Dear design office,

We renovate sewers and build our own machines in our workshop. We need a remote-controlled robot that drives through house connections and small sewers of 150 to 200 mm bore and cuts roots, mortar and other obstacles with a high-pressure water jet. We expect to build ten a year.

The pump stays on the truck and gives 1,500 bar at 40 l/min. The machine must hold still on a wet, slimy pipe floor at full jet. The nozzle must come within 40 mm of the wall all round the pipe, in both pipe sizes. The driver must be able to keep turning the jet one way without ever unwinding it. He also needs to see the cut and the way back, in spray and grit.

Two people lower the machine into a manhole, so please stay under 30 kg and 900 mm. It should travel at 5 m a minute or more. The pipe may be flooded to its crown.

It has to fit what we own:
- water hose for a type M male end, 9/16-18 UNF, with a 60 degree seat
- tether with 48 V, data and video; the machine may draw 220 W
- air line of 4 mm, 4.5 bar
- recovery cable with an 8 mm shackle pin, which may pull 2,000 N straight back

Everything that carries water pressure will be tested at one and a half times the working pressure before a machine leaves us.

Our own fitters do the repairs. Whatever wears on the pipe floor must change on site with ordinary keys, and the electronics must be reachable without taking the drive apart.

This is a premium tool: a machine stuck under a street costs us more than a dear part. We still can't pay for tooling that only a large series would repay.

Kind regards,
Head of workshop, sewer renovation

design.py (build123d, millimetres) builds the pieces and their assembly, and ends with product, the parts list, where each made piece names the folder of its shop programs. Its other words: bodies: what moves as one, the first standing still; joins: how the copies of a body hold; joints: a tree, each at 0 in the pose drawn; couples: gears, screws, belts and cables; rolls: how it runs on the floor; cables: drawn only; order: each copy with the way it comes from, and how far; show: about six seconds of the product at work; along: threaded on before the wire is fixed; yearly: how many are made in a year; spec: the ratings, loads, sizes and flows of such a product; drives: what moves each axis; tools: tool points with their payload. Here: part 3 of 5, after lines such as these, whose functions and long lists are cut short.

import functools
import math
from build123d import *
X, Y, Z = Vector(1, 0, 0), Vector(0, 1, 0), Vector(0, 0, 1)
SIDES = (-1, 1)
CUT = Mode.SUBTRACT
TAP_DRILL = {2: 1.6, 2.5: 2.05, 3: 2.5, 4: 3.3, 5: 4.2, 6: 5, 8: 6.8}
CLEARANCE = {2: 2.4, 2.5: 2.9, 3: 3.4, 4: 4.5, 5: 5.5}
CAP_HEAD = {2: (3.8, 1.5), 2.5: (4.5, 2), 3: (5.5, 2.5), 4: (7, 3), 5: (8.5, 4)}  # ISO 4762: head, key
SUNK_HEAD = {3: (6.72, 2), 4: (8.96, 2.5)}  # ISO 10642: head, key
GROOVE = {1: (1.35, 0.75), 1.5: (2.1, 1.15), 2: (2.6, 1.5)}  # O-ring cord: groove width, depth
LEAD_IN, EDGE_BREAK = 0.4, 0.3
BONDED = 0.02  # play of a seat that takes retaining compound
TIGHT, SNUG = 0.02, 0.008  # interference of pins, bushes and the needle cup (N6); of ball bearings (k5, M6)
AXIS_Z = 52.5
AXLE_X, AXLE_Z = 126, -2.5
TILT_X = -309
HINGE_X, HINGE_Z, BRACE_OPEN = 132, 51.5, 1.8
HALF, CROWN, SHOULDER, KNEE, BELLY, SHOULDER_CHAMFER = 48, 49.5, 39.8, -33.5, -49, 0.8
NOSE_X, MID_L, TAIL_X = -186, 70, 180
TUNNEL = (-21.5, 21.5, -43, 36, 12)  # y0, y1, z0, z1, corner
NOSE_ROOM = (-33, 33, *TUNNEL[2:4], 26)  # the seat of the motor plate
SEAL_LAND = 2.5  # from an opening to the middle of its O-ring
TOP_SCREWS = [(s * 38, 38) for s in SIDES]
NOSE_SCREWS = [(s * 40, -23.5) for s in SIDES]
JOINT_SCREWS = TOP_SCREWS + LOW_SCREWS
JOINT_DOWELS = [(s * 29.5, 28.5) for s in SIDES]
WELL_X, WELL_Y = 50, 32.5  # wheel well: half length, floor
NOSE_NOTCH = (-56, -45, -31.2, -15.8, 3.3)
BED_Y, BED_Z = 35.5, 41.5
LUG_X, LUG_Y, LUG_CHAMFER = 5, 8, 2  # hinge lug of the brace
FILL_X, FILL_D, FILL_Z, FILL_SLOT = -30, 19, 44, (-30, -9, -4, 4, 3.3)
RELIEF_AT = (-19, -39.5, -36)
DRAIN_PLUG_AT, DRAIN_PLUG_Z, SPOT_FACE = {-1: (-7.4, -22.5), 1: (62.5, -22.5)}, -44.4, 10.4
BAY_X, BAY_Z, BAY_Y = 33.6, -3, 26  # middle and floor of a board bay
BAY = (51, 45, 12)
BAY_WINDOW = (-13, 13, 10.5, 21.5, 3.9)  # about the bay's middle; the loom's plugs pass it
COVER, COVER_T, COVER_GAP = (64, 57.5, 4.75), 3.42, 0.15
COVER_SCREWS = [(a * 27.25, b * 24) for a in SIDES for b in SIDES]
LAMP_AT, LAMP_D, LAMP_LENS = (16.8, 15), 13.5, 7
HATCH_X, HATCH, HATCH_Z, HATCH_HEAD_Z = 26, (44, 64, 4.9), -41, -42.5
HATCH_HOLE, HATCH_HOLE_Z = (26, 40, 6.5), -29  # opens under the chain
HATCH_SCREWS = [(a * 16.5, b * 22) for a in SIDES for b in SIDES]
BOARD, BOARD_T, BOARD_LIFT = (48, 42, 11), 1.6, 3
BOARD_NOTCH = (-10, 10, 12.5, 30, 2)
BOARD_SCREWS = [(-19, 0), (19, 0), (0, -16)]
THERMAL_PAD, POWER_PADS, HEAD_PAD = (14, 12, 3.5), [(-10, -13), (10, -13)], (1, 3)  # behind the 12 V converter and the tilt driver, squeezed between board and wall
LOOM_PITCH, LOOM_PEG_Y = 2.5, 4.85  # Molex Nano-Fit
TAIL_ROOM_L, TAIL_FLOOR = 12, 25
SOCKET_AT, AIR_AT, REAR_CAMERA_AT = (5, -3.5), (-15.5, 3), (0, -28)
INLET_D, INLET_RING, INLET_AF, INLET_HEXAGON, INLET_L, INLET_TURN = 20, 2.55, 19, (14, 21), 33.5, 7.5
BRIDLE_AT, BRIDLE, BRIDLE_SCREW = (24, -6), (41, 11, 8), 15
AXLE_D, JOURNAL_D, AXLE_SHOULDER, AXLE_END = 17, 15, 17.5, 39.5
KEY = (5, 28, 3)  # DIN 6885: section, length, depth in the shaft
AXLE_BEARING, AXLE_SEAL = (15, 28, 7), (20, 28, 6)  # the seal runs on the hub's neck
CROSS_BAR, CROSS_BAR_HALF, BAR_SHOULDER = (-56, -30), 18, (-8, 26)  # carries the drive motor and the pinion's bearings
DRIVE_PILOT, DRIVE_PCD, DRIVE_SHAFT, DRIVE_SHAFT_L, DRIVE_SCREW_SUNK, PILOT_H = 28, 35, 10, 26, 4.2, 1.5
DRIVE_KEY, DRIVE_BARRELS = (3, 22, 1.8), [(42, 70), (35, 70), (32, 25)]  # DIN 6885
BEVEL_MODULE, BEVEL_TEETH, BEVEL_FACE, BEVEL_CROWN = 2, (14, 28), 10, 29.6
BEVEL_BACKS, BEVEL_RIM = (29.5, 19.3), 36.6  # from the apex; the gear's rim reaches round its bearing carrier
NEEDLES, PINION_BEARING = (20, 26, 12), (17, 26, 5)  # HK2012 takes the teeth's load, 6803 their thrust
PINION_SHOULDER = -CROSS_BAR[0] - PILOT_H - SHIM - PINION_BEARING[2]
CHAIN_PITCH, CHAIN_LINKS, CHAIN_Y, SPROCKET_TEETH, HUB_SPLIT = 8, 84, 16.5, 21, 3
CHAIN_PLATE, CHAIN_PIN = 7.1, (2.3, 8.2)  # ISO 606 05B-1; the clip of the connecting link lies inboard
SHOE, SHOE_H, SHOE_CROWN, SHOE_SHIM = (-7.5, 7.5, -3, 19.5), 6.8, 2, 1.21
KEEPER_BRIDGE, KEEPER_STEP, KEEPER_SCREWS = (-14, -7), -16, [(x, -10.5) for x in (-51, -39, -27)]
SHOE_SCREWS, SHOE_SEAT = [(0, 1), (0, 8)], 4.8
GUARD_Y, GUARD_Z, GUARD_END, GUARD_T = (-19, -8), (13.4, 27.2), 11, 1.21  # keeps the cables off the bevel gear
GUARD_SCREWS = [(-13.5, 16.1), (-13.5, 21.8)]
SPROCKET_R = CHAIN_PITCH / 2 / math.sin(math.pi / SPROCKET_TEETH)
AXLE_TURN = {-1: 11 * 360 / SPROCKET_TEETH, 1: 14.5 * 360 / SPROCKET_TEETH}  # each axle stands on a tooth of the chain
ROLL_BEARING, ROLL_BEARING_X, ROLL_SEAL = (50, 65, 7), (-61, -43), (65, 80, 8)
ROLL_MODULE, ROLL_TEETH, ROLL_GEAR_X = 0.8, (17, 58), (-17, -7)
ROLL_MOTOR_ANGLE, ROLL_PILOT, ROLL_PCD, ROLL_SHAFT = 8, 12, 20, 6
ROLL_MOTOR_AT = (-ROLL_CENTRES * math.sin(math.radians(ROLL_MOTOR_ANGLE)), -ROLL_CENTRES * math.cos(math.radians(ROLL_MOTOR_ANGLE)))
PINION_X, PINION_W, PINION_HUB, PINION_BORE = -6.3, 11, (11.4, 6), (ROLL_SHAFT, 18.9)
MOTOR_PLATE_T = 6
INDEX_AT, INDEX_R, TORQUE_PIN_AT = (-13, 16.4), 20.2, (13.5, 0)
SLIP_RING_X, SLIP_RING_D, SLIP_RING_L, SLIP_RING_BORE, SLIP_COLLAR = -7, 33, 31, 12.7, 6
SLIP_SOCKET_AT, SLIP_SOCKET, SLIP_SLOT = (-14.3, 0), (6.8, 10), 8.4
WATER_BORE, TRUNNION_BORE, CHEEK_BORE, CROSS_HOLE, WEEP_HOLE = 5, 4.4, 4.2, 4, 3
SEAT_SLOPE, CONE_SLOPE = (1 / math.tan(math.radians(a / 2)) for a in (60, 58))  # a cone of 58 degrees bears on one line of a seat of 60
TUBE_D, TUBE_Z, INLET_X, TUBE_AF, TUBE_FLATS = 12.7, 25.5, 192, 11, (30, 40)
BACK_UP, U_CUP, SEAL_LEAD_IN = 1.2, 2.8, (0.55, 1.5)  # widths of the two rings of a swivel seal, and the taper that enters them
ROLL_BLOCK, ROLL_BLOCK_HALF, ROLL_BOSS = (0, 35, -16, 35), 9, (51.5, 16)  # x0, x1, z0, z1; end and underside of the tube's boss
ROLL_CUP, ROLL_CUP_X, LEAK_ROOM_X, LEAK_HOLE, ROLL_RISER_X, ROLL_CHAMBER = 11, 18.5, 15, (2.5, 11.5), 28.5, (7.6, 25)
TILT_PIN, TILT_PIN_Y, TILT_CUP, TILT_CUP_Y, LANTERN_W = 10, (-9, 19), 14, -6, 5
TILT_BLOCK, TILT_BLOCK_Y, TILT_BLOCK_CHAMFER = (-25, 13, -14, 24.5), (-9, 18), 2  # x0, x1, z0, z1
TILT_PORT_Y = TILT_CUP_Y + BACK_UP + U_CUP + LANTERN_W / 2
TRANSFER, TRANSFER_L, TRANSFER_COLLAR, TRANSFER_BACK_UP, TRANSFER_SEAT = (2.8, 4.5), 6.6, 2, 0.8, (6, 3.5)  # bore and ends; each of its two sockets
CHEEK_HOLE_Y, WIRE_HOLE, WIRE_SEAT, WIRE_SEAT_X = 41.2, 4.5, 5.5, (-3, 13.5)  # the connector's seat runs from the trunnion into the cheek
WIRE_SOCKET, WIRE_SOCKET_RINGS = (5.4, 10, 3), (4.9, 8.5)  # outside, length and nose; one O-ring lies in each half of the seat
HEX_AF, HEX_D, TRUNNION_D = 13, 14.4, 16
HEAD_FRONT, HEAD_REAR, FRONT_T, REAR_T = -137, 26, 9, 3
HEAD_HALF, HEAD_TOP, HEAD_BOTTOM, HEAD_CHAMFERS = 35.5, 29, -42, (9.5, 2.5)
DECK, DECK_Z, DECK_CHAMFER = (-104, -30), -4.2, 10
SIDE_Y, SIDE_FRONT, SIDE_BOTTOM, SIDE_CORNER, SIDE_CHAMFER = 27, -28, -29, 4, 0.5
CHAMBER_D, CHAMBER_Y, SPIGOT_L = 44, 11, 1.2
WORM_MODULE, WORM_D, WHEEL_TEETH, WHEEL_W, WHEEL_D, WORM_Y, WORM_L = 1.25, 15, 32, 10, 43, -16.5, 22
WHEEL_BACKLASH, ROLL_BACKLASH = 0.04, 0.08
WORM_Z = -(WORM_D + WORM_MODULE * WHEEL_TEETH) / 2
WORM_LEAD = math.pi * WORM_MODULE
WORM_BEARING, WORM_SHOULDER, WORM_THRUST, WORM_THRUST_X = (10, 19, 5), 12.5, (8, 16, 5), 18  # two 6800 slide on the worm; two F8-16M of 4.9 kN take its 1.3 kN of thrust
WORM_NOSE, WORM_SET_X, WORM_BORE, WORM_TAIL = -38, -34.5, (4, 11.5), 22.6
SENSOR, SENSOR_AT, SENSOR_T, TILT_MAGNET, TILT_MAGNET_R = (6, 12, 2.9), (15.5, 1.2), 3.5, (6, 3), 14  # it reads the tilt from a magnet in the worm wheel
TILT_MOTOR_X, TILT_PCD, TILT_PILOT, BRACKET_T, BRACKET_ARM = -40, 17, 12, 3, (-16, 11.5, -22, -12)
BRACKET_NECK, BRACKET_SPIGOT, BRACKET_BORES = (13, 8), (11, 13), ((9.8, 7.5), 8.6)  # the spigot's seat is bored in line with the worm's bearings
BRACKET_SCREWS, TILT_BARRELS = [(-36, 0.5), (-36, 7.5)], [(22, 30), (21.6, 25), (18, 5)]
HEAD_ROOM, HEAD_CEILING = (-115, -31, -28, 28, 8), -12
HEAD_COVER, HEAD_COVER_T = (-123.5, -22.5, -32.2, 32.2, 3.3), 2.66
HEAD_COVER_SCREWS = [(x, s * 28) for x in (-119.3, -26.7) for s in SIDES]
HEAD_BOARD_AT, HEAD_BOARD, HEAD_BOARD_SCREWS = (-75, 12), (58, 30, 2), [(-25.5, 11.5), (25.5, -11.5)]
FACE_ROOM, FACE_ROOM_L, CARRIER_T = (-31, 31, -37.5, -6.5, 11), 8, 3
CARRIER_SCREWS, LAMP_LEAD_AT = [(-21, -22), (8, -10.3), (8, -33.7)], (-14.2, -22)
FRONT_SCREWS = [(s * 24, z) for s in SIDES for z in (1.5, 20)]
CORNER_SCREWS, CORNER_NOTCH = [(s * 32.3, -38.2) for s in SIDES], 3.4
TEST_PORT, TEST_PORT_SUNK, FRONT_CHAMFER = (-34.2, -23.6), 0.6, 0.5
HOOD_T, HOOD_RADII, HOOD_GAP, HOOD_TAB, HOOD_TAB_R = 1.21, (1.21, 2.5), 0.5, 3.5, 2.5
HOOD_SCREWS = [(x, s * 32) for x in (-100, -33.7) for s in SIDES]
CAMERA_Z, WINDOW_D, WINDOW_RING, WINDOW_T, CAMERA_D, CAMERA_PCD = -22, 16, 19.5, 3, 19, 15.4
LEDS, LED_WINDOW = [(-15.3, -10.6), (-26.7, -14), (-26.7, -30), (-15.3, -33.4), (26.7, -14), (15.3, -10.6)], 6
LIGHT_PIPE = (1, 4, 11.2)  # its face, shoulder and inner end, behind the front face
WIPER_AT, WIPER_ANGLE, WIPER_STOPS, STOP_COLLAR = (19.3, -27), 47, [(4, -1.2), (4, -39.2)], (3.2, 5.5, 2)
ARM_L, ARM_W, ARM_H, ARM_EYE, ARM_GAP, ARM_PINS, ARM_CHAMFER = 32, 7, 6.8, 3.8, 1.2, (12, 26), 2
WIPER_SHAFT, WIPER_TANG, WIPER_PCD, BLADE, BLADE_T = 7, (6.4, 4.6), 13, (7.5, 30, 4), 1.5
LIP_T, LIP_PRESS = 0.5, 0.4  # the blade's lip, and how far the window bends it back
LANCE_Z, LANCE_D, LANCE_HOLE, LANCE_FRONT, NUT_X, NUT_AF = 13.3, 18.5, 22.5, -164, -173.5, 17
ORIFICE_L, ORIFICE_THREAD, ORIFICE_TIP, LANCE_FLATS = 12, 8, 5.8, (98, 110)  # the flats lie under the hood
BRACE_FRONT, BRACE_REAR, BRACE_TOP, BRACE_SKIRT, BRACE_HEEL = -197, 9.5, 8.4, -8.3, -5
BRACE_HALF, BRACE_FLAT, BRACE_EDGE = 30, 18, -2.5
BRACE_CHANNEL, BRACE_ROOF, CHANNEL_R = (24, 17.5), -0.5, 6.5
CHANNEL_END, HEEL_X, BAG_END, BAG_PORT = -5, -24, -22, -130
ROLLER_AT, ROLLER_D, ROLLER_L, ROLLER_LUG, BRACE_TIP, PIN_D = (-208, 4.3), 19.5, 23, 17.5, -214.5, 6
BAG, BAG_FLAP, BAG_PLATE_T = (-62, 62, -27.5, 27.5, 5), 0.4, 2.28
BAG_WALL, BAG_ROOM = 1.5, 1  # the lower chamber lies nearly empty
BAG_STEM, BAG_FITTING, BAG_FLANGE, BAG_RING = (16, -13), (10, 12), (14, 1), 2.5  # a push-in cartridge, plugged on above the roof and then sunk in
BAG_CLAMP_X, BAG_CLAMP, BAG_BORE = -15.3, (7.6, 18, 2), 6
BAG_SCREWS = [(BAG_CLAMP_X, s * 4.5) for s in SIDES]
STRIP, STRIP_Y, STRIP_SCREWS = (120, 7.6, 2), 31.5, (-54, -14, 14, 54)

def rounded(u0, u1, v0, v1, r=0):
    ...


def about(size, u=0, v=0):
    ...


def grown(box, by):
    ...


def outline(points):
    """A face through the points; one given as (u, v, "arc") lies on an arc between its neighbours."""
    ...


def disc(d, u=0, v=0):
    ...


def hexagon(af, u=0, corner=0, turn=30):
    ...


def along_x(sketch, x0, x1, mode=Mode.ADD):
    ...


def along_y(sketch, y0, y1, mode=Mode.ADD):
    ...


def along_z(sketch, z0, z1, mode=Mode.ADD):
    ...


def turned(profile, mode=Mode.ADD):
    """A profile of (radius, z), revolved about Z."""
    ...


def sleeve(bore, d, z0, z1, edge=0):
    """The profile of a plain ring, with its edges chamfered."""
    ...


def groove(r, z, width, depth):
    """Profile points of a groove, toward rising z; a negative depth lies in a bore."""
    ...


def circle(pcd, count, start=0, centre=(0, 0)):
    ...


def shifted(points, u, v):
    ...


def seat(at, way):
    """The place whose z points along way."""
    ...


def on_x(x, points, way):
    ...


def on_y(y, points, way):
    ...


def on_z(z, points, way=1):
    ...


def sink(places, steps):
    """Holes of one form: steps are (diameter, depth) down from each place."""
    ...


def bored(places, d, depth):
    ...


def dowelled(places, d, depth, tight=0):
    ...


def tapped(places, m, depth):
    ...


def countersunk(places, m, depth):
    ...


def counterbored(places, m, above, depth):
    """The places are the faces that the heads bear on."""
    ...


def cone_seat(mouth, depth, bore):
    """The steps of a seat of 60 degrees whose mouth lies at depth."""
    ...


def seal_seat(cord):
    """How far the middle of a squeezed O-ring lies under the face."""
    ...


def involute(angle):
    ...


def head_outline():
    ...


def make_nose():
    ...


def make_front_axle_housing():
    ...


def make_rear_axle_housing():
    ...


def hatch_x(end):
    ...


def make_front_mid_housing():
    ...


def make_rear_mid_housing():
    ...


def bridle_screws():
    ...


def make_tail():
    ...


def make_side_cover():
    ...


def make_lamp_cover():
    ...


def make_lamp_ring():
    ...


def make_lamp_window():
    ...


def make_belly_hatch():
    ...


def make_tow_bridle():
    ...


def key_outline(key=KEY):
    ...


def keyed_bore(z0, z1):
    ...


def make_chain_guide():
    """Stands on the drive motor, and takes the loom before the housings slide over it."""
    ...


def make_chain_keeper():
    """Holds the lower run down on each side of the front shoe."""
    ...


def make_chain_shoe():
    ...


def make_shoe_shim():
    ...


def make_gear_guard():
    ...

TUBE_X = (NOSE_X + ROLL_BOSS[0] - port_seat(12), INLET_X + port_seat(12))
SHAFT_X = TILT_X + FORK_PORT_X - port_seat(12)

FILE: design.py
def make_front_plate():
    t = FRONT_T
    with BuildPart() as plate:
        along_x(head_outline(), -t, 0)
        chamfer(plate.faces().sort_by(Axis.X)[0].edges(), FRONT_CHAMFER)
        for y, z in CORNER_SCREWS:
            s = math.copysign(1, y)
            along_x(rounded(*sorted((y - s * CORNER_NOTCH, s * 50)), -55, z + CORNER_NOTCH, 3.3), -t, 3 - t, CUT)
        bored(on_x(-t, CORNER_SCREWS, -1), CLEARANCE[3], t)
        counterbored(on_x(5 - t, FRONT_SCREWS, -1), 5, 5, t - 5)
        bored(on_x(-t, [(0, LANCE_Z)], -1), LANCE_HOLE, t)
        sink(on_x(-t, [(0, CAMERA_Z)], -1), [(WINDOW_RING, 0), (WINDOW_RING, WINDOW_T + 1.5), (14.5, WINDOW_T + 1.5), (14.5, t)])
        sink(on_x(-t, LEDS, -1), [(LED_WINDOW + 1, 0), (LED_WINDOW, 0.5), (LED_WINDOW, LIGHT_PIPE[1]), (LED_WINDOW - 1, LIGHT_PIPE[1]), (LED_WINDOW - 1, t)])
        sink(on_x(-t, [WIPER_AT], -1), [(WIPER_SHAFT + 1.6, 0), (WIPER_SHAFT, 0.8), (WIPER_SHAFT, t)])
        tapped(on_x(-t, WIPER_STOPS, -1), 3, 5.8)
    return plate.part


def make_window_ring():
    r, glass = WINDOW_RING / 2 - 0.04, WINDOW_D / 2 + 0.04
    with BuildPart() as ring:
        turned([(glass + 0.5, 0), (r - 0.3, 0), (r, -0.3), (r, -WINDOW_T - 1.5), (7, -WINDOW_T - 1.5), (7, -WINDOW_T), (glass, -WINDOW_T), (glass, -0.5)])
    return ring.part


HOOD_X = (DECK[0] + HOOD_GAP, DECK[1] - HOOD_GAP)
HOOD_H, HOOD_HALF = HEAD_TOP + HOOD_GAP - DECK_Z, HEAD_HALF - 0.2


def make_hood():
    t, (foot, roof) = HOOD_T, HOOD_RADII
    half = [(SIDE_Y - t, HOOD_H - t), (SIDE_Y - t, 0), (HOOD_HALF, 0), (HOOD_HALF, t), (SIDE_Y, t), (SIDE_Y, HOOD_H)]
    with BuildPart() as hood:
        with BuildSketch(mode=Mode.PRIVATE) as section:
            add(outline(half + [(-y, z) for y, z in half[::-1]]))
            for (y, z), r in ((half[0], roof), (half[5], roof + t), (half[1], foot + t), (half[4], foot)):
                fillet(section.vertices().filter_by(lambda v: abs(abs(v.X) - y) < 0.01 and abs(v.Y - z) < 0.01), r)
        along_x(section.sketch, *HOOD_X)
        for s in SIDES:
            with BuildSketch(mode=Mode.PRIVATE) as tab:
                add(rounded(HOOD_X[0] - HOOD_TAB, HOOD_X[0], *sorted((s * (SIDE_Y + 2.5), s * HOOD_HALF))))
                fillet(tab.vertices().group_by(Axis.X)[0], HOOD_TAB_R)
            along_z(tab.sketch, 0, t)
        bored(on_z(t, HOOD_SCREWS), CLEARANCE[2.5], t)
    return hood.part


def make_head_cover():
    with BuildPart() as cover:
        along_z(rounded(*grown(HEAD_COVER, -COVER_GAP)), 0, HEAD_COVER_T)
        countersunk(on_z(0, HEAD_COVER_SCREWS, -1), 3, HEAD_COVER_T)
    return cover.part


def tilt_motor_screws():
    return circle(TILT_PCD, 3, 90, (WORM_Y, WORM_Z))


def make_motor_bracket():
    """Its spigot holds the motor in line with the worm; the arm takes only the torque."""
    (neck, shoulder), (spigot, end), ((room, deep), bore) = BRACKET_NECK, BRACKET_SPIGOT, BRACKET_BORES
    with BuildPart() as bracket:
        with BuildSketch(mode=Mode.PRIVATE) as sketch:
            add(disc(22.4, WORM_Y, WORM_Z))
            add(outline([(WORM_Y, WORM_Z), (WORM_Y + 8, WORM_Z - 7.8), (BRACKET_ARM[0] + 12.5, BRACKET_ARM[2]), (BRACKET_ARM[1], BRACKET_ARM[2]), (BRACKET_ARM[1], BRACKET_ARM[3]),
                         (BRACKET_ARM[0] + 12.5, BRACKET_ARM[3]), (BRACKET_ARM[0] + 12.5, WORM_Z + 11.2), (WORM_Y, WORM_Z + 11.2)]))
        along_x(sketch.sketch, 0, BRACKET_T)
        along_x(sketch.sketch & rounded(BRACKET_ARM[0] + 12.5, *BRACKET_ARM[1:]), BRACKET_T, shoulder)
        with Locations(seat((0, WORM_Y, WORM_Z), X)):
            add(ring(0, neck, 0, shoulder))
            add(ring(0, spigot - 0.02, 1, end, 0.3))
        sink(on_x(0, [(WORM_Y, WORM_Z)], -1), [(TILT_PILOT, 0), (TILT_PILOT, PILOT_H + 0.2), (room, PILOT_H + 0.2), (room, deep), (bore, deep), (bore, end)])
        bored(on_z(WORM_Z - neck / 2, [(WORM_SET_X - TILT_MOTOR_X, WORM_Y)], -1), CLEARANCE[3], neck / 2)  # way for the worm's set screw
        bored(on_x(BRACKET_T, tilt_motor_screws(), 1), CLEARANCE[2], BRACKET_T)
        bored(on_z(BRACKET_ARM[3], shifted(BRACKET_SCREWS, -TILT_MOTOR_X, 0)), CLEARANCE[3], 12)
    return bracket.part


def camera_screws():
    return circle(CAMERA_PCD, 2, 90, (0, CAMERA_Z))


def wiper_screws():
    return circle(WIPER_PCD, 2, 90, WIPER_AT)


def make_camera_carrier():
    t = CARRIER_T
    with BuildPart() as carrier:
        along_x(rounded(*grown(FACE_ROOM, -0.1)), -t, 0)
        for points, d in (([(0, CAMERA_Z)], 11.1), ([WIPER_AT], 8.1), (camera_screws() + wiper_screws(), CLEARANCE[2]), (CARRIER_SCREWS, CLEARANCE[2.5]), ([LAMP_LEAD_AT], 7)):
            bored(on_x(-t, points, -1), d, t)
    return carrier.part


WIPER_COLLAR = FRONT_T + FACE_ROOM_L - CARRIER_T - 0.4  # from the front face to the shaft's inner end
WIPER_SET, WIPER_RING = FRONT_T + 2.4, 3.5  # under the front face


def wiper_tang(play):
    with BuildSketch(mode=Mode.PRIVATE) as sketch:
        SlotOverall(WIPER_TANG[0] - play, WIPER_TANG[1] - play)
    return sketch.sketch


def make_wiper_shaft():
    r, top = WIPER_SHAFT / 2 - 0.025, ARM_GAP + ARM_EYE - 0.2
    with BuildPart() as shaft:
        turned([(0, -WIPER_COLLAR), (4.3, -WIPER_COLLAR), (4.3, -FRONT_T - 0.1), (r, -FRONT_T - 0.1), *groove(r, -WIPER_RING - 1, 1.35, 0.8), (r, ARM_GAP), (0, ARM_GAP)])
        along_z(wiper_tang(0.06), ARM_GAP, top)
        tapped(on_z(top, [(0, 0)]), 3, 5.7)
        dowelled(on_z(-WIPER_COLLAR, [(0, 0)], -1), 3, 5.5)
        bored(on_x(4.3, [(0, -WIPER_SET)], 1), 3, 4.3)
    return shaft.part


def make_wiper_arm():
    half = ARM_W / 2
    with BuildPart() as arm:
        along_z(outline([(0, half), (-half - 0.8, 0, "arc"), (0, -half), (ARM_L, -half), (ARM_L, half)]), 0, ARM_EYE)
        along_z(rounded(half, ARM_L, -half, half), ARM_EYE, ARM_H)
        chamfer(arm.edges().group_by(Axis.Z)[-1].sort_by(Axis.X)[-1], ARM_CHAMFER)
        along_z(wiper_tang(0), 0, ARM_EYE, CUT)
        along_z(rounded(BLADE[0] - 1.2, BLADE[1] + 1.2, -0.82, 0.82, 0.8), 0, BLADE[2], CUT)
        bored(on_y(half, [(x, BLADE[2] / 2) for x in ARM_PINS], 1), 2 - TIGHT, ARM_W)
    return arm.part


def blade_section():
    half = [(BLADE_T / 2, BLADE[2]), (BLADE_T / 2, 0.3), (LIP_T / 2, 0), (LIP_T / 2, -ARM_GAP - LIP_PRESS)]
    return half + [(-y, z) for y, z in half[::-1]]


def make_wiper_blade():
    """Cut from a wiper profile. Its lip is drawn straight, and presses with about 0.5 N."""
    with BuildPart() as blade:
        along_x(outline(blade_section()), *BLADE[:2])
        bored(on_y(BLADE_T / 2, [(x, BLADE[2] / 2) for x in ARM_PINS], 1), 2, BLADE_T)
    return blade.part


# ---- Brace

def brace_section():
    crown = ((BRACE_HALF + BRACE_FLAT) / 2 + 0.5, (BRACE_EDGE + BRACE_TOP) / 2 + 0.5)
    return outline([(BRACE_HALF, BRACE_SKIRT), (BRACE_HALF, BRACE_EDGE), (*crown, "arc"), (BRACE_FLAT, BRACE_TOP),
                    (-BRACE_FLAT, BRACE_TOP), (-crown[0], crown[1], "arc"), (-BRACE_HALF, BRACE_EDGE), (-BRACE_HALF, BRACE_SKIRT)])


def brace_channel(gap=0):
    """The hollow under the plate, round at its far end."""
    wide, narrow = (half - gap for half in BRACE_CHANNEL)
    foot, low = 2 * wide - narrow, 2 * BRACE_SKIRT - BRACE_ROOF
    with BuildPart(mode=Mode.PRIVATE) as channel:
        along_x(outline([(foot, low), (narrow, BRACE_ROOF), (-narrow, BRACE_ROOF), (-foot, low)]), BRACE_TIP - 1, CHANNEL_END)
        fillet(channel.edges().filter_by(lambda e: e.center().Z > low + 1 and e.center().X > BRACE_TIP), CHANNEL_R)
    return channel.part


def make_brace_plate():
    gap = ROLLER_L / 2 + 0.3
    half = [(BRACE_REAR, BRACE_HALF), (BRACE_FRONT, BRACE_HALF), (BRACE_FRONT, ROLLER_LUG), (BRACE_TIP, ROLLER_LUG), (BRACE_TIP, gap), (BRACE_FRONT, gap)]
    with BuildPart() as plate:
        along_x(brace_section(), BRACE_TIP, BRACE_REAR)
        with BuildSketch(mode=Mode.PRIVATE) as plan:
            add(outline(half + [(x, -y) for x, y in half[::-1]]))
            fillet(plan.vertices().filter_by(lambda v: abs(v.X - BRACE_FRONT) < 0.01), 3.3)
        along_z(plan.sketch, BRACE_SKIRT, BRACE_TOP, Mode.INTERSECT)
        add(brace_channel(), mode=CUT)
        along_z(rounded(BRACE_TIP, BRACE_FRONT, -40, 40), BRACE_SKIRT, BRACE_ROOF, CUT)
        along_z(rounded(HEEL_X, BRACE_REAR, -40, 40), BRACE_SKIRT, BRACE_HEEL, CUT)
        along_z(rounded(-8, 20, -LUG_Y - 0.2, LUG_Y + 0.2, 2.5), BRACE_SKIRT, 6.4, CUT)
        along_y(outline([(BRACE_TIP, BRACE_TOP), (BRACE_TIP, BRACE_TOP - 2), (BRACE_TIP + 2, BRACE_TOP)]), -ROLLER_LUG, ROLLER_LUG, CUT)
        bored(on_y(-ROLLER_LUG, [ROLLER_AT], -1), PIN_D - TIGHT, 2 * ROLLER_LUG)
        bored(on_y(-BRACE_HALF, [(0, 0)], -1), PIN_D + 0.1, 2 * BRACE_HALF)
        bored(on_z(BRACE_TOP, BAG_SCREWS), 3, BRACE_TOP - BRACE_ROOF)
    return plate.part


def make_brace_roller():
    r, half, bore = ROLLER_D / 2, ROLLER_L / 2, PIN_D / 2 + 0.05
    with BuildPart() as roller:
        turned([(bore, -half), (r - 2.2, -half), (r - 1.2, 1 - half), (r, 0, "arc"), (r - 1.2, half - 1), (r - 2.2, half), (bore, half)])
    return roller.part


def make_bag_plate():
    with BuildPart() as plate:
        along_z(rounded(BRACE_FRONT, BAG_END, -21.5, 21.5, 2), 0, BAG_PLATE_T)
        bored(on_z(BAG_PLATE_T, [(BAG_PORT, 0)]), BAG_BORE, BAG_PLATE_T)
    return plate.part


def make_bag_clamp():
    with BuildPart() as clamp:
        along_z(rounded(*about(BAG_CLAMP, BAG_CLAMP_X)), 0, BAG_PLATE_T)
        countersunk(on_z(0, BAG_SCREWS, -1), 3, BAG_PLATE_T)
    return clamp.part


def make_bag_strip():
    with BuildPart() as strip:
        along_z(rounded(*about(STRIP)), 0, BAG_PLATE_T)
        countersunk(on_z(BAG_PLATE_T, [(x, 0) for x in STRIP_SCREWS]), 3, BAG_PLATE_T)
    return strip.part


# ---- Circuit boards, bare

def bay_board(poles):
    along_z(rounded(*about(BOARD)), 0, BOARD_T)
    along_z(rounded(*BOARD_NOTCH), 0, BOARD_T, CUT)
    bored(on_z(BOARD_T, BOARD_SCREWS), 2.7, BOARD_T)
    bored(on_z(BOARD_T, [(s * (poles / 2 - 1) * LOOM_PITCH / 2, LOOM_PEG_Y) for s in SIDES]), 1.7, BOARD_T)  # pegs of the loom's socket


def make_power_board():
    with BuildPart() as board:
        bay_board(16)
    return board.part


def make_controller_board():
    with BuildPart() as board:
        bay_board(16)
    return board.part


def make_driver_board():
    with BuildPart() as board:
        bay_board(12)
    return board.part


def make_head_board():
    with BuildPart() as board:
        along_z(rounded(*about(HEAD_BOARD)), 0, BOARD_T)
        bored(on_z(BOARD_T, [(x, -y) for x, y in HEAD_BOARD_SCREWS]), 2.7, BOARD_T)
    return board.part


def as_seen(points):
    """Points of the head's face, as they lie on the lamp board."""
    return [(-y, z - CAMERA_Z) for y, z in points]


def make_lamp_board():
    y0, y1, z0, z1, r = grown(FACE_ROOM, -0.3)
    with BuildPart() as board:
        along_z(rounded(y0, y1, z0 - CAMERA_Z, z1 - CAMERA_Z, r), 0, BOARD_T)
        along_z(rounded(-45, 5 - WIPER_AT[0], -30, WIPER_AT[1] - CAMERA_Z + 9, 2), 0, BOARD_T, CUT)
        bored(on_z(BOARD_T, [(0, 0)]), 12, BOARD_T)
        along_z(rounded(*about((4.8, CAMERA_PCD + 4.8, 2.3))), 0, BOARD_T, CUT)
        bored(on_z(BOARD_T, as_seen(CARRIER_SCREWS)), 2.7, BOARD_T)
    return board.part


# ---- Bought parts

def ring(bore, d, z0, z1, edge=0):
    with BuildPart() as part:
        turned(sleeve(bore, d, z0, z1, edge))
    return part.part


def shank(m, length):
    return [(0, -length), (0.4 * m, -length), (m / 2, 0.1 * m - length)]


@functools.cache
def cap_screw(m, length):
    head, key = CAP_HEAD[m]
    with BuildPart() as screw:
        turned([*shank(m, length), (m / 2, 0), (head / 2, 0), (head / 2, 0.9 * m), (head / 2 - 0.1 * m, m), (0, m)])
        along_z(hexagon(key), 0.45 * m, m, CUT)
    return screw.part


@functools.cache
def sunk_screw(m, length):
    head, key = SUNK_HEAD[m]
    with BuildPart() as screw:
        turned([*shank(m, length), (m / 2, (m - head) / 2), (head / 2, 0), (0, 0)])
        along_z(hexagon(key), -0.44 * m, 0, CUT)
    return screw.part


@functools.cache
def set_screw(m, length):
    with BuildPart() as screw:
        turned([*shank(m, length), (m / 2, 0), (0, 0)])
        along_z(hexagon(m / 2), -0.39 * min(m, length), 0, CUT)
    return screw.part


def make_button_screw():
    with BuildPart() as screw:
        turned([*shank(5, 6), (2.5, 0), (4.75, 0), (4.75, 0.4), (3.6, 1.9, "arc"), (1.9, 2.75), (0, 2.75)])
        along_z(hexagon(3), 1, 2.75, CUT)
    return screw.part


@functools.cache
def dowel(d, length):
    return ring(0, d, 0, length, 0.1 * d)


@functools.cache
def o_ring(bore, cord):
    with BuildPart() as part:
        Torus((bore + cord) / 2, cord / 2)
    return part.part


def laid_ring(box, cord, land=SEAL_LAND):
    """An O-ring as it lies in the groove round an opening."""
    path = rounded(*grown(box, land)).wire()
    with BuildPart() as part:
        sweep(Plane(path @ 0, z_dir=path % 0) * disc(cord), path)
    return part.part


def laid_name(box, cord, land=SEAL_LAND):
    y0, y1, z0, z1, r = grown(box, land)
    return f"O-ring {round((2 * (y1 - y0 + z1 - z0) - (8 - 2 * math.pi) * r) / math.pi - cord)} x {cord}, FKM 75"


def bearing_rings(bore, d, width):
    split = bore + 0.32 * (d - bore)
    return ring(bore, split, 0, width), ring(split + 0.5, d, 0, width, 0.2)


def lip_seal(shaft, d, width):
    a, b = shaft / 2, d / 2
    with BuildPart() as seal:
        turned([(b, 0), (b, width), (b - 1.2, width), (b - 1.2, 1.4), (a + 2, 1.4), (a + 2, width - 1), (a + 0.6, width - 1), (a - 0.1, width - 2), (a + 0.8, 1.6), (a - 0.1, 0.3), (a + 0.6, 0)])
    return seal.part


def u_cup(shaft, d):
    """Its heel stands on z = 0, and its lips face the pressure."""
    a, b = shaft / 2, d / 2
    with BuildPart() as seal:
        turned([(a + 0.03, 0), (b - 0.03, 0), (b + 0.2, U_CUP - 0.4), (b - 0.2, U_CUP), (b - 0.6, U_CUP), ((a + b) / 2, U_CUP - 1.1), (a + 0.6, U_CUP), (a + 0.2, U_CUP), (a - 0.2, U_CUP - 0.4)])
    return seal.part


def gearmotor(pilot, shaft, barrels, holes, m):
    """Gearhead, motor and encoder as (diameter, length) behind the face at z = 0."""
    profile, z = [(0, -6), (shaft / 2 + 0.1, -6), (shaft / 2 + 0.1, PILOT_H), (pilot / 2 - 0.02, PILOT_H), (pilot / 2 - 0.02, 0)], 0
    for d, length in barrels:
        profile += [(d / 2, z), (d / 2, z - length + 0.5), (d / 2 - 0.5, z - length)]
        z -= length
    with BuildPart() as motor:
        turned([*profile, (0, z)])
        bored(on_z(0, holes), m, 2.2 * m)
    return motor.part


def motor_shaft(d, length, flat=0.5):
    with BuildPart() as shaft:
        turned(sleeve(0, d - 0.01, -5.9, length, 0.3))
        along_z(rounded(d / 2 - flat, d, -d, d), 3, length, CUT)
    return shaft.part


DRIVE_HOLES, ROLL_HOLES, TILT_HOLES, WIPER_HOLES = circle(DRIVE_PCD, 4, 45), circle(ROLL_PCD, 3, 90), circle(TILT_PCD, 3, 90), circle(WIPER_PCD, 2, 90)


DRIVE_PLUG, ROLL_BARRELS = (8, 19, 8, 19, 2), [(26, 36), (25.6, 53), (22, 9), (8, 4)]  # the last is its socket
DRIVE_PLUG_Z, DRIVE_PLUG_L = 4 - sum(length for _, length in DRIVE_BARRELS), 16


def make_drive_motor():
    with BuildPart() as motor:
        add(gearmotor(DRIVE_PILOT, DRIVE_SHAFT, DRIVE_BARRELS, DRIVE_HOLES, 4))
        along_z(rounded(*DRIVE_PLUG), DRIVE_PLUG_Z, DRIVE_PLUG_Z + DRIVE_PLUG_L)  # socket of motor, brake and encoder
    return motor.part


def drive_key(mode=Mode.ADD):
    floor = DRIVE_SHAFT / 2 - DRIVE_KEY[2]
    along_x(Pos(0, DRIVE_SHAFT_L - 1 - DRIVE_KEY[1] / 2) * key_outline(DRIVE_KEY), floor, floor + DRIVE_KEY[0], mode)


def make_drive_shaft():
    with BuildPart() as shaft:
        turned(sleeve(0, DRIVE_SHAFT - 0.01, -5.9, DRIVE_SHAFT_L, LEAD_IN))
        drive_key(CUT)
    return shaft.part


def make_drive_key():
    with BuildPart() as key:
        drive_key()
    return key.part


def bevel(teeth, mate, back):
    """Straight bevel teeth with their apex at the origin and their back face at z = back."""
    m, delta, alpha = BEVEL_MODULE, math.atan2(teeth, mate), math.radians(20)
    cone, virtual = m * teeth / 2 / math.sin(delta), m * teeth / 2 / math.cos(delta)
    half = lambda h: (math.pi * m / 2 - 0.12) / (2 * virtual) + involute(alpha) - involute(math.acos(min(virtual * math.cos(alpha) / (virtual + h), 1)))
    heel = lambda h: ((virtual + h) * math.cos(delta), cone * math.cos(delta) - h * math.sin(delta))
    toe = lambda h: tuple(v * (1 - BEVEL_FACE / cone) for v in heel(h))
    flank = [(heel(h)[0] / heel(h)[1], half(h) / math.cos(delta)) for h in (-1.25 * m, -0.5 * m, 0, 0.5 * m, m)]
    rays = [(slope, 2 * math.pi * k / teeth + s * a) for k in range(teeth) for s in SIDES for slope, a in flank[::-s]]
    loft([Plane.XY.offset(z) * outline([(z * slope * math.cos(a), z * slope * math.sin(a)) for slope, a in rays]) for z in (toe(m)[1] - 1, back + 1)], ruled=True)
    turned([(0, toe(-1.5 * m)[1]), toe(-1.5 * m), toe(1.1 * m), heel(1.1 * m), heel(-1.5 * m), (heel(-1.5 * m)[0], back), (0, back)], Mode.INTERSECT)


def make_bevel_pinion():
    """Bore and keyway are spark-eroded, and end behind the teeth; only the teeth and the needles' track are case-hardened."""
    back, race, seat_r, end = BEVEL_BACKS[0], NEEDLES[0] / 2 - 0.015, (PINION_BEARING[0] - BONDED) / 2, PINION_SHOULDER + PINION_BEARING[2]
    with BuildPart() as pinion:
        bevel(*BEVEL_TEETH, back)
        along_z(disc(BEVEL_CROWN), 0, back, Mode.INTERSECT)
        turned([(0, back), (race, back), (race, PINION_SHOULDER - LEAD_IN), (race - LEAD_IN, PINION_SHOULDER), (seat_r, PINION_SHOULDER), (seat_r, end - LEAD_IN), (seat_r - LEAD_IN, end), (0, end)])
        along_z(disc(DRIVE_SHAFT + BONDED) + rounded(0, DRIVE_SHAFT / 2 + 1.4, -DRIVE_KEY[0] / 2 - 0.015, DRIVE_KEY[0] / 2 + 0.015, 0.1), back, end, CUT)
    return pinion.part


def make_bevel_gear():
    with BuildPart() as gear:
        bevel(*BEVEL_TEETH[::-1], BEVEL_BACKS[1])
        along_z(disc(BEVEL_RIM), AXLE_SHOULDER - 0.6, BEVEL_BACKS[1], CUT)
        along_z(disc(25), -HUB_SPLIT, 12)
        along_z(disc(19.2), 12, AXLE_SHOULDER)
        keyed_bore(-HUB_SPLIT, AXLE_SHOULDER)
    return gear.part


def wheel_section(z):
    """The teeth of the worm wheel at z from its middle, where they rise round the worm."""
    m, alpha, pitch = WORM_MODULE, math.radians(20), WORM_MODULE * WHEEL_TEETH / 2
    throat = lambda r: -WORM_Z - math.sqrt(max(r * r - z * z, 0))
    root, top, twist = throat(WORM_D / 2 + 1.25 * m), min(throat(WORM_D / 2 - m), WHEEL_D / 2), WORM_LEAD * math.asin(z / (WORM_D / 2 + m / 2)) / (2 * math.pi * pitch)
    thick = math.pi * m / 2 + 2 * (throat(WORM_D / 2 + m) + m - pitch) * math.tan(alpha) - WHEEL_BACKLASH * (1 + (z / 2) ** 2)
    half = lambda r: thick / (2 * pitch) + involute(alpha) - involute(math.acos(min(pitch * math.cos(alpha) / r, 1)))
    at = lambda k, r, s: (r * math.cos(2 * math.pi * k / WHEEL_TEETH + twist + s * half(r)), r * math.sin(2 * math.pi * k / WHEEL_TEETH + twist + s * half(r)))
    flank = lambda k, s: [at(k, root, s), (*at(k, (root + top) / 2, s), "arc"), at(k, top, s)]
    return Plane.XY.offset(z) * outline([p for k in range(WHEEL_TEETH) for p in flank(k, -1) + flank(k, 1)[::-1]])


def make_worm_wheel():
    with BuildPart() as wheel:
        loft([wheel_section(k * WHEEL_W / 4) for k in range(-2, 3)], ruled=True)
        along_z(hexagon(HEX_AF), -WHEEL_W / 2, WHEEL_W / 2, CUT)
        bored(on_z(WHEEL_W / 2, [(TILT_MAGNET_R, 0)]), TILT_MAGNET[0] + 0.1, TILT_MAGNET[1])
    return wheel.part


def make_sprocket():
    with BuildPart() as sprocket:
        with BuildSketch(mode=Mode.PRIVATE) as teeth:
            Circle(SPROCKET_R + 2.2)
            with PolarLocations(SPROCKET_R, SPROCKET_TEETH, 90):
                Circle(2.6, mode=CUT)
                Polygon((-0.9, -2.4), (3, -4), (3, 4), (-0.9, 2.4), align=None, mode=CUT)
        along_z(teeth.sketch, -CHAIN_Y - 1.35, -CHAIN_Y + 1.35)
        along_z(disc(BEVEL_RIM), 0.6 - AXLE_SHOULDER, -2 * CHAIN_Y, CUT)  # clears the bearing carrier
        along_z(disc(26), 0.6 - AXLE_SHOULDER, -HUB_SPLIT)
        along_z(disc(19.2), -AXLE_SHOULDER, -HUB_SPLIT)
        keyed_bore(-AXLE_SHOULDER, -HUB_SPLIT)
    return sprocket.part


def make_chain():
    run, step = 2 * AXLE_X / CHAIN_PITCH, 2 * math.pi / SPROCKET_TEETH
    along = lambda k: (k * CHAIN_PITCH - AXLE_X, SPROCKET_R) if k < run else (AXLE_X + SPROCKET_R * math.sin((k - run) * step), SPROCKET_R * math.cos((k - run) * step))
    upper = [along(k) for k in range(CHAIN_LINKS // 2)]
    with BuildPart() as chain:
        with BuildSketch(mode=Mode.PRIVATE) as plates:
            SlotCenterToCenter(2 * AXLE_X, 2 * SPROCKET_R + CHAIN_PLATE)
            SlotCenterToCenter(2 * AXLE_X, 2 * SPROCKET_R - CHAIN_PLATE, mode=CUT)
        for s in SIDES:
            along_z(plates.sketch, s * 1.5, s * 3.2)
        with Locations(*upper, *[(-x, -y) for x, y in upper]):
            Cylinder(2.5, 3)
            Cylinder(CHAIN_PIN[0] / 2, CHAIN_PIN[1])
    return chain.part


def make_key():
    with BuildPart() as key:
        along_y(key_outline(), AXLE_D / 2 - KEY[2], AXLE_D / 2 - KEY[2] + KEY[0])
    return key.part


def make_slip_ring_stator():
    with BuildPart() as stator:
        turned(sleeve(20.4, SLIP_RING_D, -SLIP_RING_L, 0, 0.3))
        along_z(disc(SLIP_SOCKET[0], *SLIP_SOCKET_AT), -1, SLIP_SOCKET[1])
        sink(on_z(0, [TORQUE_PIN_AT]), [(5, 0), (3.4, 0.8), (3.4, 4)])
    return stator.part


def make_slip_ring_rotor():
    with BuildPart() as rotor:
        turned([(SLIP_RING_BORE / 2, 0), (10, 0), (10, -SLIP_RING_L - 0.3), (12, -SLIP_RING_L - 0.3), (12, -SLIP_RING_L - SLIP_COLLAR), (SLIP_RING_BORE / 2, -SLIP_RING_L - SLIP_COLLAR)])
        bored(on_y(12, [(0, -SLIP_RING_L - 3.2)], 1), 3, 7)
    return rotor.part


def make_grommet():
    """Lines a bay's window, and is laid round the loom by a slit that isn't drawn; z = 0 is the floor of the bay."""
    wall = BAY_Y - TUNNEL[1]
    with BuildPart() as grommet:
        along_z(rounded(*BAY_WINDOW), -wall, 0)
        for z0, z1 in ((0, 1), (-wall, -wall - 1)):
            along_z(rounded(*grown(BAY_WINDOW, 0.8)), z0, z1)
        along_z(rounded(*grown(BAY_WINDOW, -1)), -wall - 1, 1, CUT)
    return grommet.part


def make_thermal_pad():
    with BuildPart() as pad:
        Box(*THERMAL_PAD, align=(Align.CENTER, Align.CENTER, Align.MIN))
    return pad.part


def fitting(m, length, af, height, bore=0, mouth=0):
    """A body with its thread toward -z and a hexagon head on z = 0."""
    with BuildPart() as part:
        turned([(bore / 2, -length), (m / 2 - 0.5, -length), (m / 2, 0.5 - length), (m / 2, 0), (0.55 * af, 0), (0.55 * af, height - 0.6), (af / 2 - 0.2, height), (bore / 2, height)])
        along_z(disc(2 * af) - hexagon(af), 0, height, CUT)
        if mouth:
            along_z(disc(mouth), height / 2, height, CUT)
    return part.part


def make_tether_socket():
    with BuildPart() as socket:
        add(fitting(16, 16, 20, 8, mouth=15))
        with Locations(*on_z(4, circle(9.5, 8) + circle(3.5, 2))):
            Cylinder(0.6, 3, align=(Align.CENTER, Align.CENTER, Align.MIN))
    return socket.part


def make_rear_camera():
    with BuildPart() as camera:
        add(fitting(20, 20, 22, 6))
        bored(on_z(6, [(0, 0)]), 9, 0.6)
        bored(on_z(6, circle(15, 4, 45)), 3.5, 0.6)
    return camera.part


def make_index_sensor():
    """Its collar stands on z = 0."""
    with BuildPart() as sensor:
        turned([(0, ROLL_GEAR_X[1] + 0.8), (2.5, ROLL_GEAR_X[1] + 0.8), (2.5, 0), (2, 0), (2, 12), (0, 12)])
        along_z(hexagon(6), 0, 3)
    return sensor.part

def make_cheek_socket():
    """z counts from the tilt axis, as on its plug."""
    (d, length, nose), end = WIRE_SOCKET, WIRE_SEAT_X[1]
    face, r = end - length, d / 2
    with BuildPart() as socket:
        turned([(0, face - nose), (nose / 2 - 0.3, face - nose), (nose / 2, face - nose + 0.3), (nose / 2, face), (r - 0.2, face), (r, face + 0.2),
                *[p for z in WIRE_SOCKET_RINGS for p in groove(r, z, GROOVE[1][0], r + GROOVE[1][1] - WIRE_SEAT / 2)], (r, end), (0, end)])
    return socket.part


def make_trunnion_plug():
    (d, length, nose), (floor, end) = WIRE_SOCKET, WIRE_SEAT_X
    face = end - length
    with BuildPart() as plug:
        turned([(0, floor), (d / 2, floor), (d / 2, face), (nose / 2 + LEAD_IN, face), (nose / 2 + 0.02, face - LEAD_IN), (nose / 2 + 0.02, face - nose), (0, face - nose)])
    return plug.part


def make_tilt_sensor():
    face = SPIGOT_L - SIDE_Y
    with BuildPart() as sensor:
        along_y(rounded(*grown(about(SENSOR, *SENSOR_AT), -0.05)), face, face - SENSOR_T)
    return sensor.part


def thrust_washers(bore, d, width):
    """The shaft washer with the balls' cage, and the housing washer."""
    return ring(bore, d - 0.2, 0, 0.7 * width), ring(bore + 0.2, d, 0.7 * width, width)


def make_light_pipe():
    (face, shoulder, end), r = LIGHT_PIPE, LED_WINDOW / 2 - 0.05
    with BuildPart() as pipe:
        turned([(0, face), (r, face), (r, shoulder), (r - 0.5, shoulder), (r - 0.5, end), (0, end)])
    return pipe.part


def make_front_camera():
    with BuildPart() as camera:
        turned([(0, -22), (CAMERA_D / 2, -22), (CAMERA_D / 2, 0), (5.5, 0), (5.5, 11), (4, 11), (2, 10.2, "arc"), (0, 10)])
        bored(on_z(0, circle(CAMERA_PCD, 2, 90)), 2, 4.4)
    return camera.part


def make_orifice():
    end = cone_seat(TAP_DRILL[8], ORIFICE_L, ORIFICE_TIP)[1][1]
    with BuildPart() as orifice:
        turned([(0.7, -3), (0.7, -6), (WATER_BORE / 2, -end), (ORIFICE_TIP / 2, -end), (3.2, (3.2 - ORIFICE_TIP / 2) * CONE_SLOPE - end), (3.2, -ORIFICE_THREAD), (4, -ORIFICE_THREAD),
                (4, -0.4), (3.6, 0), (0.7, 0)])
        along_z(hexagon(4), -3, 0, CUT)
    return orifice.part


def make_bag_fitting():
    (d, length), (flange, t) = BAG_FITTING, BAG_FLANGE
    r = d / 2 - 0.03
    with BuildPart() as body:
        turned([(2, -length), (r - LEAD_IN, -length), (r, LEAD_IN - length), *groove(r, -BAG_RING, *GROOVE[1.5]), (r, 0), (flange / 2, 0), (flange / 2, t), (1.25, t), (1.25, -1), (2, -1)])
    return body.part


def make_lower_chamber():
    under = lambda x: HINGE_Z + BRACE_SKIRT / math.cos(math.radians(BRACE_OPEN)) + (HINGE_X - x) * math.tan(math.radians(BRACE_OPEN)) - BED_Z - 0.02
    with BuildPart() as bag:
        along_y(outline([(BAG[0], 0), (BAG[1], 0), (BAG[1], under(BAG[1])), (BAG[0], under(BAG[0]))]), BAG[2], BAG[3])
        fillet(bag.edges().filter_by(Axis.Z), BAG[4])
        along_z(rounded(*about((STRIP[0], 2 * STRIP_Y + STRIP[1], STRIP[2]))), 0, BAG_FLAP)
        sink(on_z(0, [BAG_STEM], -1), [(BAG_FLANGE[0] + 0.1, 0), (BAG_FLANGE[0] + 0.1, BAG_FLANGE[1]), (4, BAG_FLANGE[1]), (4, BAG_WALL)])
        along_z(rounded(*grown(BAG, -BAG_WALL)), BAG_WALL, BAG_WALL + BAG_ROOM, CUT)
        along_z(disc(BAG_BORE, HINGE_X + BAG_PORT), BAG_WALL, 10, CUT)
        bored(on_z(BAG_FLAP, [(x, s * STRIP_Y) for x in STRIP_SCREWS for s in SIDES]), CLEARANCE[3], BAG_FLAP)
    return bag.part


def make_upper_chamber():
    with BuildPart() as bag:
        add(brace_channel(0.5))
        along_z(rounded(BRACE_FRONT + 4, BAG_END, -BRACE_HALF, BRACE_HALF), BRACE_SKIRT + BAG_PLATE_T, BRACE_ROOF, Mode.INTERSECT)
        along_z(rounded(BAG_END - 4, BAG_CLAMP_X + BAG_CLAMP[0] / 2, -BAG_CLAMP[1] / 2, BAG_CLAMP[1] / 2), BRACE_ROOF - BAG_FLAP, BRACE_ROOF)
        bored(on_z(BRACE_ROOF, BAG_SCREWS), CLEARANCE[3], BAG_FLAP)
        bored(on_z(BRACE_SKIRT + BAG_PLATE_T, [(BAG_PORT, 0)], -1), BAG_BORE, 3)
    return bag.part


# ---- Places

CARRIAGE, NOSE, HEAD, TAIL = (Pos(x, 0, AXIS_Z) for x in (0, NOSE_X, TILT_X, TAIL_X))
AFT, FORE, NEAR, FAR, FLIP = seat((0, 0, 0), X), seat((0, 0, 0), -X), seat((0, 0, 0), -Y), seat((0, 0, 0), Y), Rot(180, 0, 0)
ROLL = NOSE * AFT
BRACE = Pos(HINGE_X, 0, AXIS_Z + HINGE_Z) * Rot(0, BRACE_OPEN, 0)
BAG_CLAMP_PLACE = BRACE * Pos(0, 0, BRACE_ROOF - BAG_FLAP - BAG_PLATE_T)
AXLE_MIDDLES = [Pos(end * AXLE_X, 0, AXIS_Z + AXLE_Z) for end in SIDES]
AXLES = [middle * NEAR * Rot(0, 0, AXLE_TURN[end]) for middle, end in zip(AXLE_MIDDLES, SIDES)]
WHEELS = [axle * side for axle in AXLES for side in (Location(), FLIP)]
CARRIERS = [middle * side for middle in AXLE_MIDDLES for side in (NEAR, FAR)]
DRIVE = AXLE_MIDDLES[1] * Pos(CROSS_BAR[0], 0, 0) * AFT
PINION_TURN = 180 + 180 / BEVEL_TEETH[0] - 2 * ((AXLE_TURN[1] - 180) % (360 / BEVEL_TEETH[1]))
BEVEL_PINION = AXLE_MIDDLES[1] * FORE * Rot(0, 0, PINION_TURN)
MESH = 270 - ROLL_MOTOR_ANGLE
ROLL_SHAFT_TURN = Rot(0, 0, MESH - 180 + MESH % (360 / ROLL_TEETH[1]) * ROLL_TEETH[1] / ROLL_TEETH[0] + 180 / ROLL_TEETH[0]) * FLIP
ROLL_MOTOR = ROLL * Pos(*ROLL_MOTOR_AT, 0)
ROLL_PINION = ROLL_MOTOR * Pos(0, 0, PINION_X) * ROLL_SHAFT_TURN
PINION_BRACKET_PLACE = ROLL_MOTOR * Pos(0, 0, -MOTOR_PLATE_T) * Rot(0, 0, -ROLL_MOTOR_ANGLE) * FLIP
SLIP_RING = ROLL * Pos(0, 0, SLIP_RING_X)
INLET = CARRIAGE * Pos(INLET_X, 0, TUBE_Z) * AFT * Rot(0, 0, INLET_TURN - 30)
TUBE, WATER_SHAFT = CARRIAGE * Pos(TUBE_X[0], 0, TUBE_Z) * AFT, CARRIAGE * Pos(SHAFT_X, 0, 0) * AFT
TILT_PORT, WIRE_JOINT = HEAD * Pos(0, TILT_PORT_Y, 0), HEAD * Pos(0, -CHEEK_HOLE_Y, 0) * AFT
WATER_JOINT, RISER = HEAD * Pos(HEX_AF / 2, CHEEK_HOLE_Y, 0) * AFT, NOSE * Pos(ROLL_RISER_X, 0, ROLL_BLOCK[2]) * FLIP
BAG_FITTING_PLACE = CARRIAGE * Pos(*BAG_STEM, BED_Z)
WORM = HEAD * Pos(0, WORM_Y, WORM_Z) * AFT * Rot(0, 0, -90)
LANCE = HEAD * Pos(0, 0, LANCE_Z) * AFT
FACE = HEAD * Pos(HEAD_FRONT - FRONT_T, 0, 0)
FACE_FLOOR = HEAD * Pos(HEAD_FRONT + FACE_ROOM_L, 0, 0)
WIPER_TURN = Pos(0, *WIPER_AT) * FORE * Rot(0, 0, 180 + WIPER_ANGLE)
WIPER = FACE * WIPER_TURN
HEAD_BOARD_PLACE = HEAD * Pos(*HEAD_BOARD_AT, HEAD_CEILING - BOARD_LIFT) * FLIP
LAMP_BOARD_PLACE = FACE_FLOOR * Pos(-CARRIER_T, 0, CAMERA_Z) * FORE * Rot(0, 0, 180)
SEAMS = [(-MID_L, 1), (0, -1), (MID_L, -1), (TAIL_X, 1)]  # each with the side that its groove lies on
TAIL_FACE = TAIL * Pos(TAIL_FLOOR, 0, 0) * AFT


def bay(end, s, y):
    return CARRIAGE * Pos(end * BAY_X, s * y, BAY_Z) * (NEAR if s < 0 else FAR * Rot(0, 0, 180))


BAYS = [(-1, -1), (-1, 1), (1, 1), (1, -1)]  # power, travel driver, roll driver, controller
COVERS = [bay(*b, HALF - COVER_T) for b in BAYS]
BOARDS = [bay(*b, BAY_Y + BOARD_LIFT) for b in BAYS]
HATCHES = [CARRIAGE * Pos(hatch_x(end), 0, 0) for end in SIDES]
SHOES = [hatch * Pos(0, 0, HATCH_Z + SHOE_SHIM) for hatch in HATCHES]
DRAIN_PLUGS = [CARRIAGE * seat((*DRAIN_PLUG_AT[end], DRAIN_PLUG_Z), -Z) for end in SIDES]
TEST_PORT_PLACE = HEAD * seat((TEST_PORT[0], TEST_PORT_SUNK - HEAD_HALF, TEST_PORT[1]), -Y)
LAMP = COVERS[3] * Pos(*LAMP_AT, COVER_T)


def at(frames, places):
    frames = frames if isinstance(frames, list) else [frames]
    return [frame * place for frame in frames for place in places]


def copies(piece, places):
    return [place * piece for place in places]


if __name__ == "__main__":
    axle_inner, axle_outer = bearing_rings(*AXLE_BEARING)
    roll_inner, roll_outer = bearing_rings(*ROLL_BEARING)
    worm_inner, worm_outer = bearing_rings(*WORM_BEARING)
    axle_bearings = at(CARRIERS, [Pos(0, 0, AXLE_SHOULDER)])
    roll_bearings = at(ROLL, [Pos(0, 0, x) for x in ROLL_BEARING_X])
    worm_bearings = at(WORM, [Pos(0, 0, -WORM_SHOULDER - WORM_BEARING[2]), Pos(0, 0, WORM_SHOULDER)])
    trunnions = [HEAD * NEAR, HEAD * FAR]
    pinion_bearing = AXLE_MIDDLES[1] * FORE * Pos(0, 0, PINION_SHOULDER)
    tilt_heels = [TILT_PORT * seat(Y * s * (LANTERN_W / 2 + U_CUP), -s * Y) for s in SIDES]
    plugs = [TILT_PORT * Pos(0, 0, TILT_BLOCK[3]), HEAD * Pos(0, TILT_PIN_Y[0], 0) * NEAR]
    worm_thrusts, transfer_ends = at(WORM, [FLIP * Pos(0, 0, WORM_THRUST_X), Pos(0, 0, WORM_THRUST_X)]), at(WATER_JOINT, [FLIP * Pos(0, 0, TRANSFER_COLLAR / 2), Pos(0, 0, TRANSFER_COLLAR / 2)])
    assembly = Compound(children=[
        CARRIAGE * Pos(AXLE_X, 0, 0) * make_rear_axle_housing(),  # Rear axle housing-1
        CARRIAGE * make_rear_mid_housing(),  # Rear mid housing-1
        CARRIAGE * make_front_mid_housing(),  # Front mid housing-1
        CARRIAGE * Pos(-AXLE_X, 0, 0) * make_front_axle_housing(),  # Front axle housing-1
        NOSE * make_nose(),  # Nose-1
        TAIL * make_tail(),  # Tail-1
        *copies(laid_ring(TUNNEL, 2), [CARRIAGE * Pos(x + way * seal_seat(2), 0, 0) * AFT for x, way in SEAMS]),  # Seam seal
        ROLL * Pos(0, 0, -seal_seat(2)) * laid_ring(NOSE_ROOM, 2),  # Nose seal-1
        *copies(dowel(4, 10), [CARRIAGE * place for x, _ in SEAMS for place in on_x(x - 5, JOINT_DOWELS, 1)]),  # Seam dowel
        *copies(cap_screw(5, 90), at(CARRIAGE, on_x(WELL_X - AXLE_X, JOINT_SCREWS, -1))),  # Tie screw
        *copies(cap_screw(5, 16), at(CARRIAGE, on_x(AXLE_X - WELL_X, JOINT_SCREWS, 1))),  # Seam screw
        *copies(cap_screw(5, 12), at(CARRIAGE, on_x(AXLE_X + WELL_X, JOINT_SCREWS, -1))),  # Tail screw
        *copies(cap_screw(5, 20), at(CARRIAGE, on_x(-AXLE_X - WELL_X, TOP_SCREWS, 1))),  # Upper nose screw
        *copies(cap_screw(5, 12), at(CARRIAGE, on_x(NOSE_NOTCH[0] - AXLE_X, NOSE_SCREWS, 1))),  # Lower nose screw
        *copies(make_side_cover(), COVERS[:3]),  # Side cover
        COVERS[3] * make_lamp_cover(),  # Lamp cover-1
        LAMP * make_lamp_ring(),  # Lamp ring-1
        LAMP * make_lamp_window(),  # Lamp window-1
        *copies(laid_ring(about(BAY), 2), at(COVERS, [Pos(0, 0, -seal_seat(2))])),  # Cover seal
        *copies(sunk_screw(4, 8), at(COVERS, on_z(COVER_T, COVER_SCREWS))),  # Cover screw
        *copies(make_belly_hatch(), HATCHES),  # Belly hatch
        *copies(laid_ring(about(HATCH_HOLE), 1.5), at(HATCHES, [Pos(0, 0, HATCH_Z + seal_seat(1.5))])),  # Hatch seal
        *copies(cap_screw(3, 6), at(HATCHES, on_z(HATCH_HEAD_Z, HATCH_SCREWS, -1))),  # Hatch screw
        *copies(make_chain_shoe(), SHOES),  # Chain shoe
        *copies(make_shoe_shim(), at(SHOES, [Pos(0, 0, -SHOE_SHIM)])),  # Shoe shim
        *copies(cap_screw(3, 10), at(SHOES, on_z(SHOE_SEAT, SHOE_SCREWS))),  # Shoe screw
        *copies(make_button_screw(), DRAIN_PLUGS),  # Belly screw
        *copies(o_ring(5, 1), at(DRAIN_PLUGS, [Pos(0, 0, -seal_seat(1))])),  # Belly screw seal
        *copies(make_grommet(), [bay(*b, BAY_Y) for b in BAYS]),  # Bay grommet
        BOARDS[0] * make_power_board(),  # Power board-1
        *copies(make_driver_board(), BOARDS[1:3]),  # Driver board
        BOARDS[3] * make_controller_board(),  # Controller board-1
        *copies(ring(2.7, 5, -BOARD_LIFT, 0), at(BOARDS, on_z(0, BOARD_SCREWS)) + at(HEAD_BOARD_PLACE, on_z(0, [(x, -y) for x, y in HEAD_BOARD_SCREWS]))),  # Board spacer
        *copies(make_thermal_pad(), at(BOARDS[0], on_z(-BOARD_LIFT, POWER_PADS)) + at(HEAD_BOARD_PLACE, on_z(-BOARD_LIFT, [HEAD_PAD]))),  # Thermal pad
        *copies(cap_screw(2.5, 8), at(BOARDS, on_z(BOARD_T, BOARD_SCREWS)) + at(HEAD_BOARD_PLACE, on_z(BOARD_T, [(x, -y) for x, y in HEAD_BOARD_SCREWS]))),  # Board screw
        CARRIAGE * Pos(FILL_X - AXLE_X, 0, FILL_Z) * fitting(8, 7, 10, 4, mouth=5),  # Fill valve-1
        CARRIAGE * seat(RELIEF_AT, -Z) * Pos(0, 0, -0.1) * set_screw(5, 5),  # Relief valve-1
        TAIL_FACE * Pos(*SOCKET_AT, 0) * make_tether_socket(),  # Tether socket-1
        TAIL_FACE * Pos(*AIR_AT, 0) * fitting(8, 16, 10, 8, bore=4),  # Air port-1
        TAIL_FACE * Pos(*REAR_CAMERA_AT, 0) * make_rear_camera(),  # Rear camera-1
        TAIL_FACE * Pos(*BRIDLE_AT, 0) * make_tow_bridle(),  # Tow bridle-1
        *copies(sunk_screw(4, 16), at(TAIL_FACE, on_z(BRIDLE[2], bridle_screws()))),  # Bridle screw

        DRIVE * make_drive_motor(),  # Drive motor-1
        DRIVE * Rot(0, 0, -PINION_TURN) * make_drive_shaft(),  # Drive motor shaft-1
        DRIVE * Rot(0, 0, -PINION_TURN) * make_drive_key(),  # Pinion key-1
        *copies(cap_screw(4, 30), at(DRIVE, on_z(CROSS_BAR[1] - CROSS_BAR[0] - DRIVE_SCREW_SUNK, DRIVE_HOLES))),  # Drive motor screw
        CARRIAGE * Pos(AXLE_X, 0, 0) * make_gear_guard(),  # Gear guard-1
        *copies(cap_screw(3, 6), at(CARRIAGE, on_x(AXLE_X + CROSS_BAR[1] + GUARD_T, GUARD_SCREWS, 1))),  # Guard screw
        CARRIAGE * make_chain_guide(),  # Chain guide-1
        HATCHES[0] * make_chain_keeper(),  # Chain keeper-1
        *copies(sunk_screw(4, 8), at(CARRIAGE, on_y(BAY_Y, KEEPER_SCREWS, 1))),  # Keeper screw
        BEVEL_PINION * make_bevel_pinion(),  # Bevel pinion-1
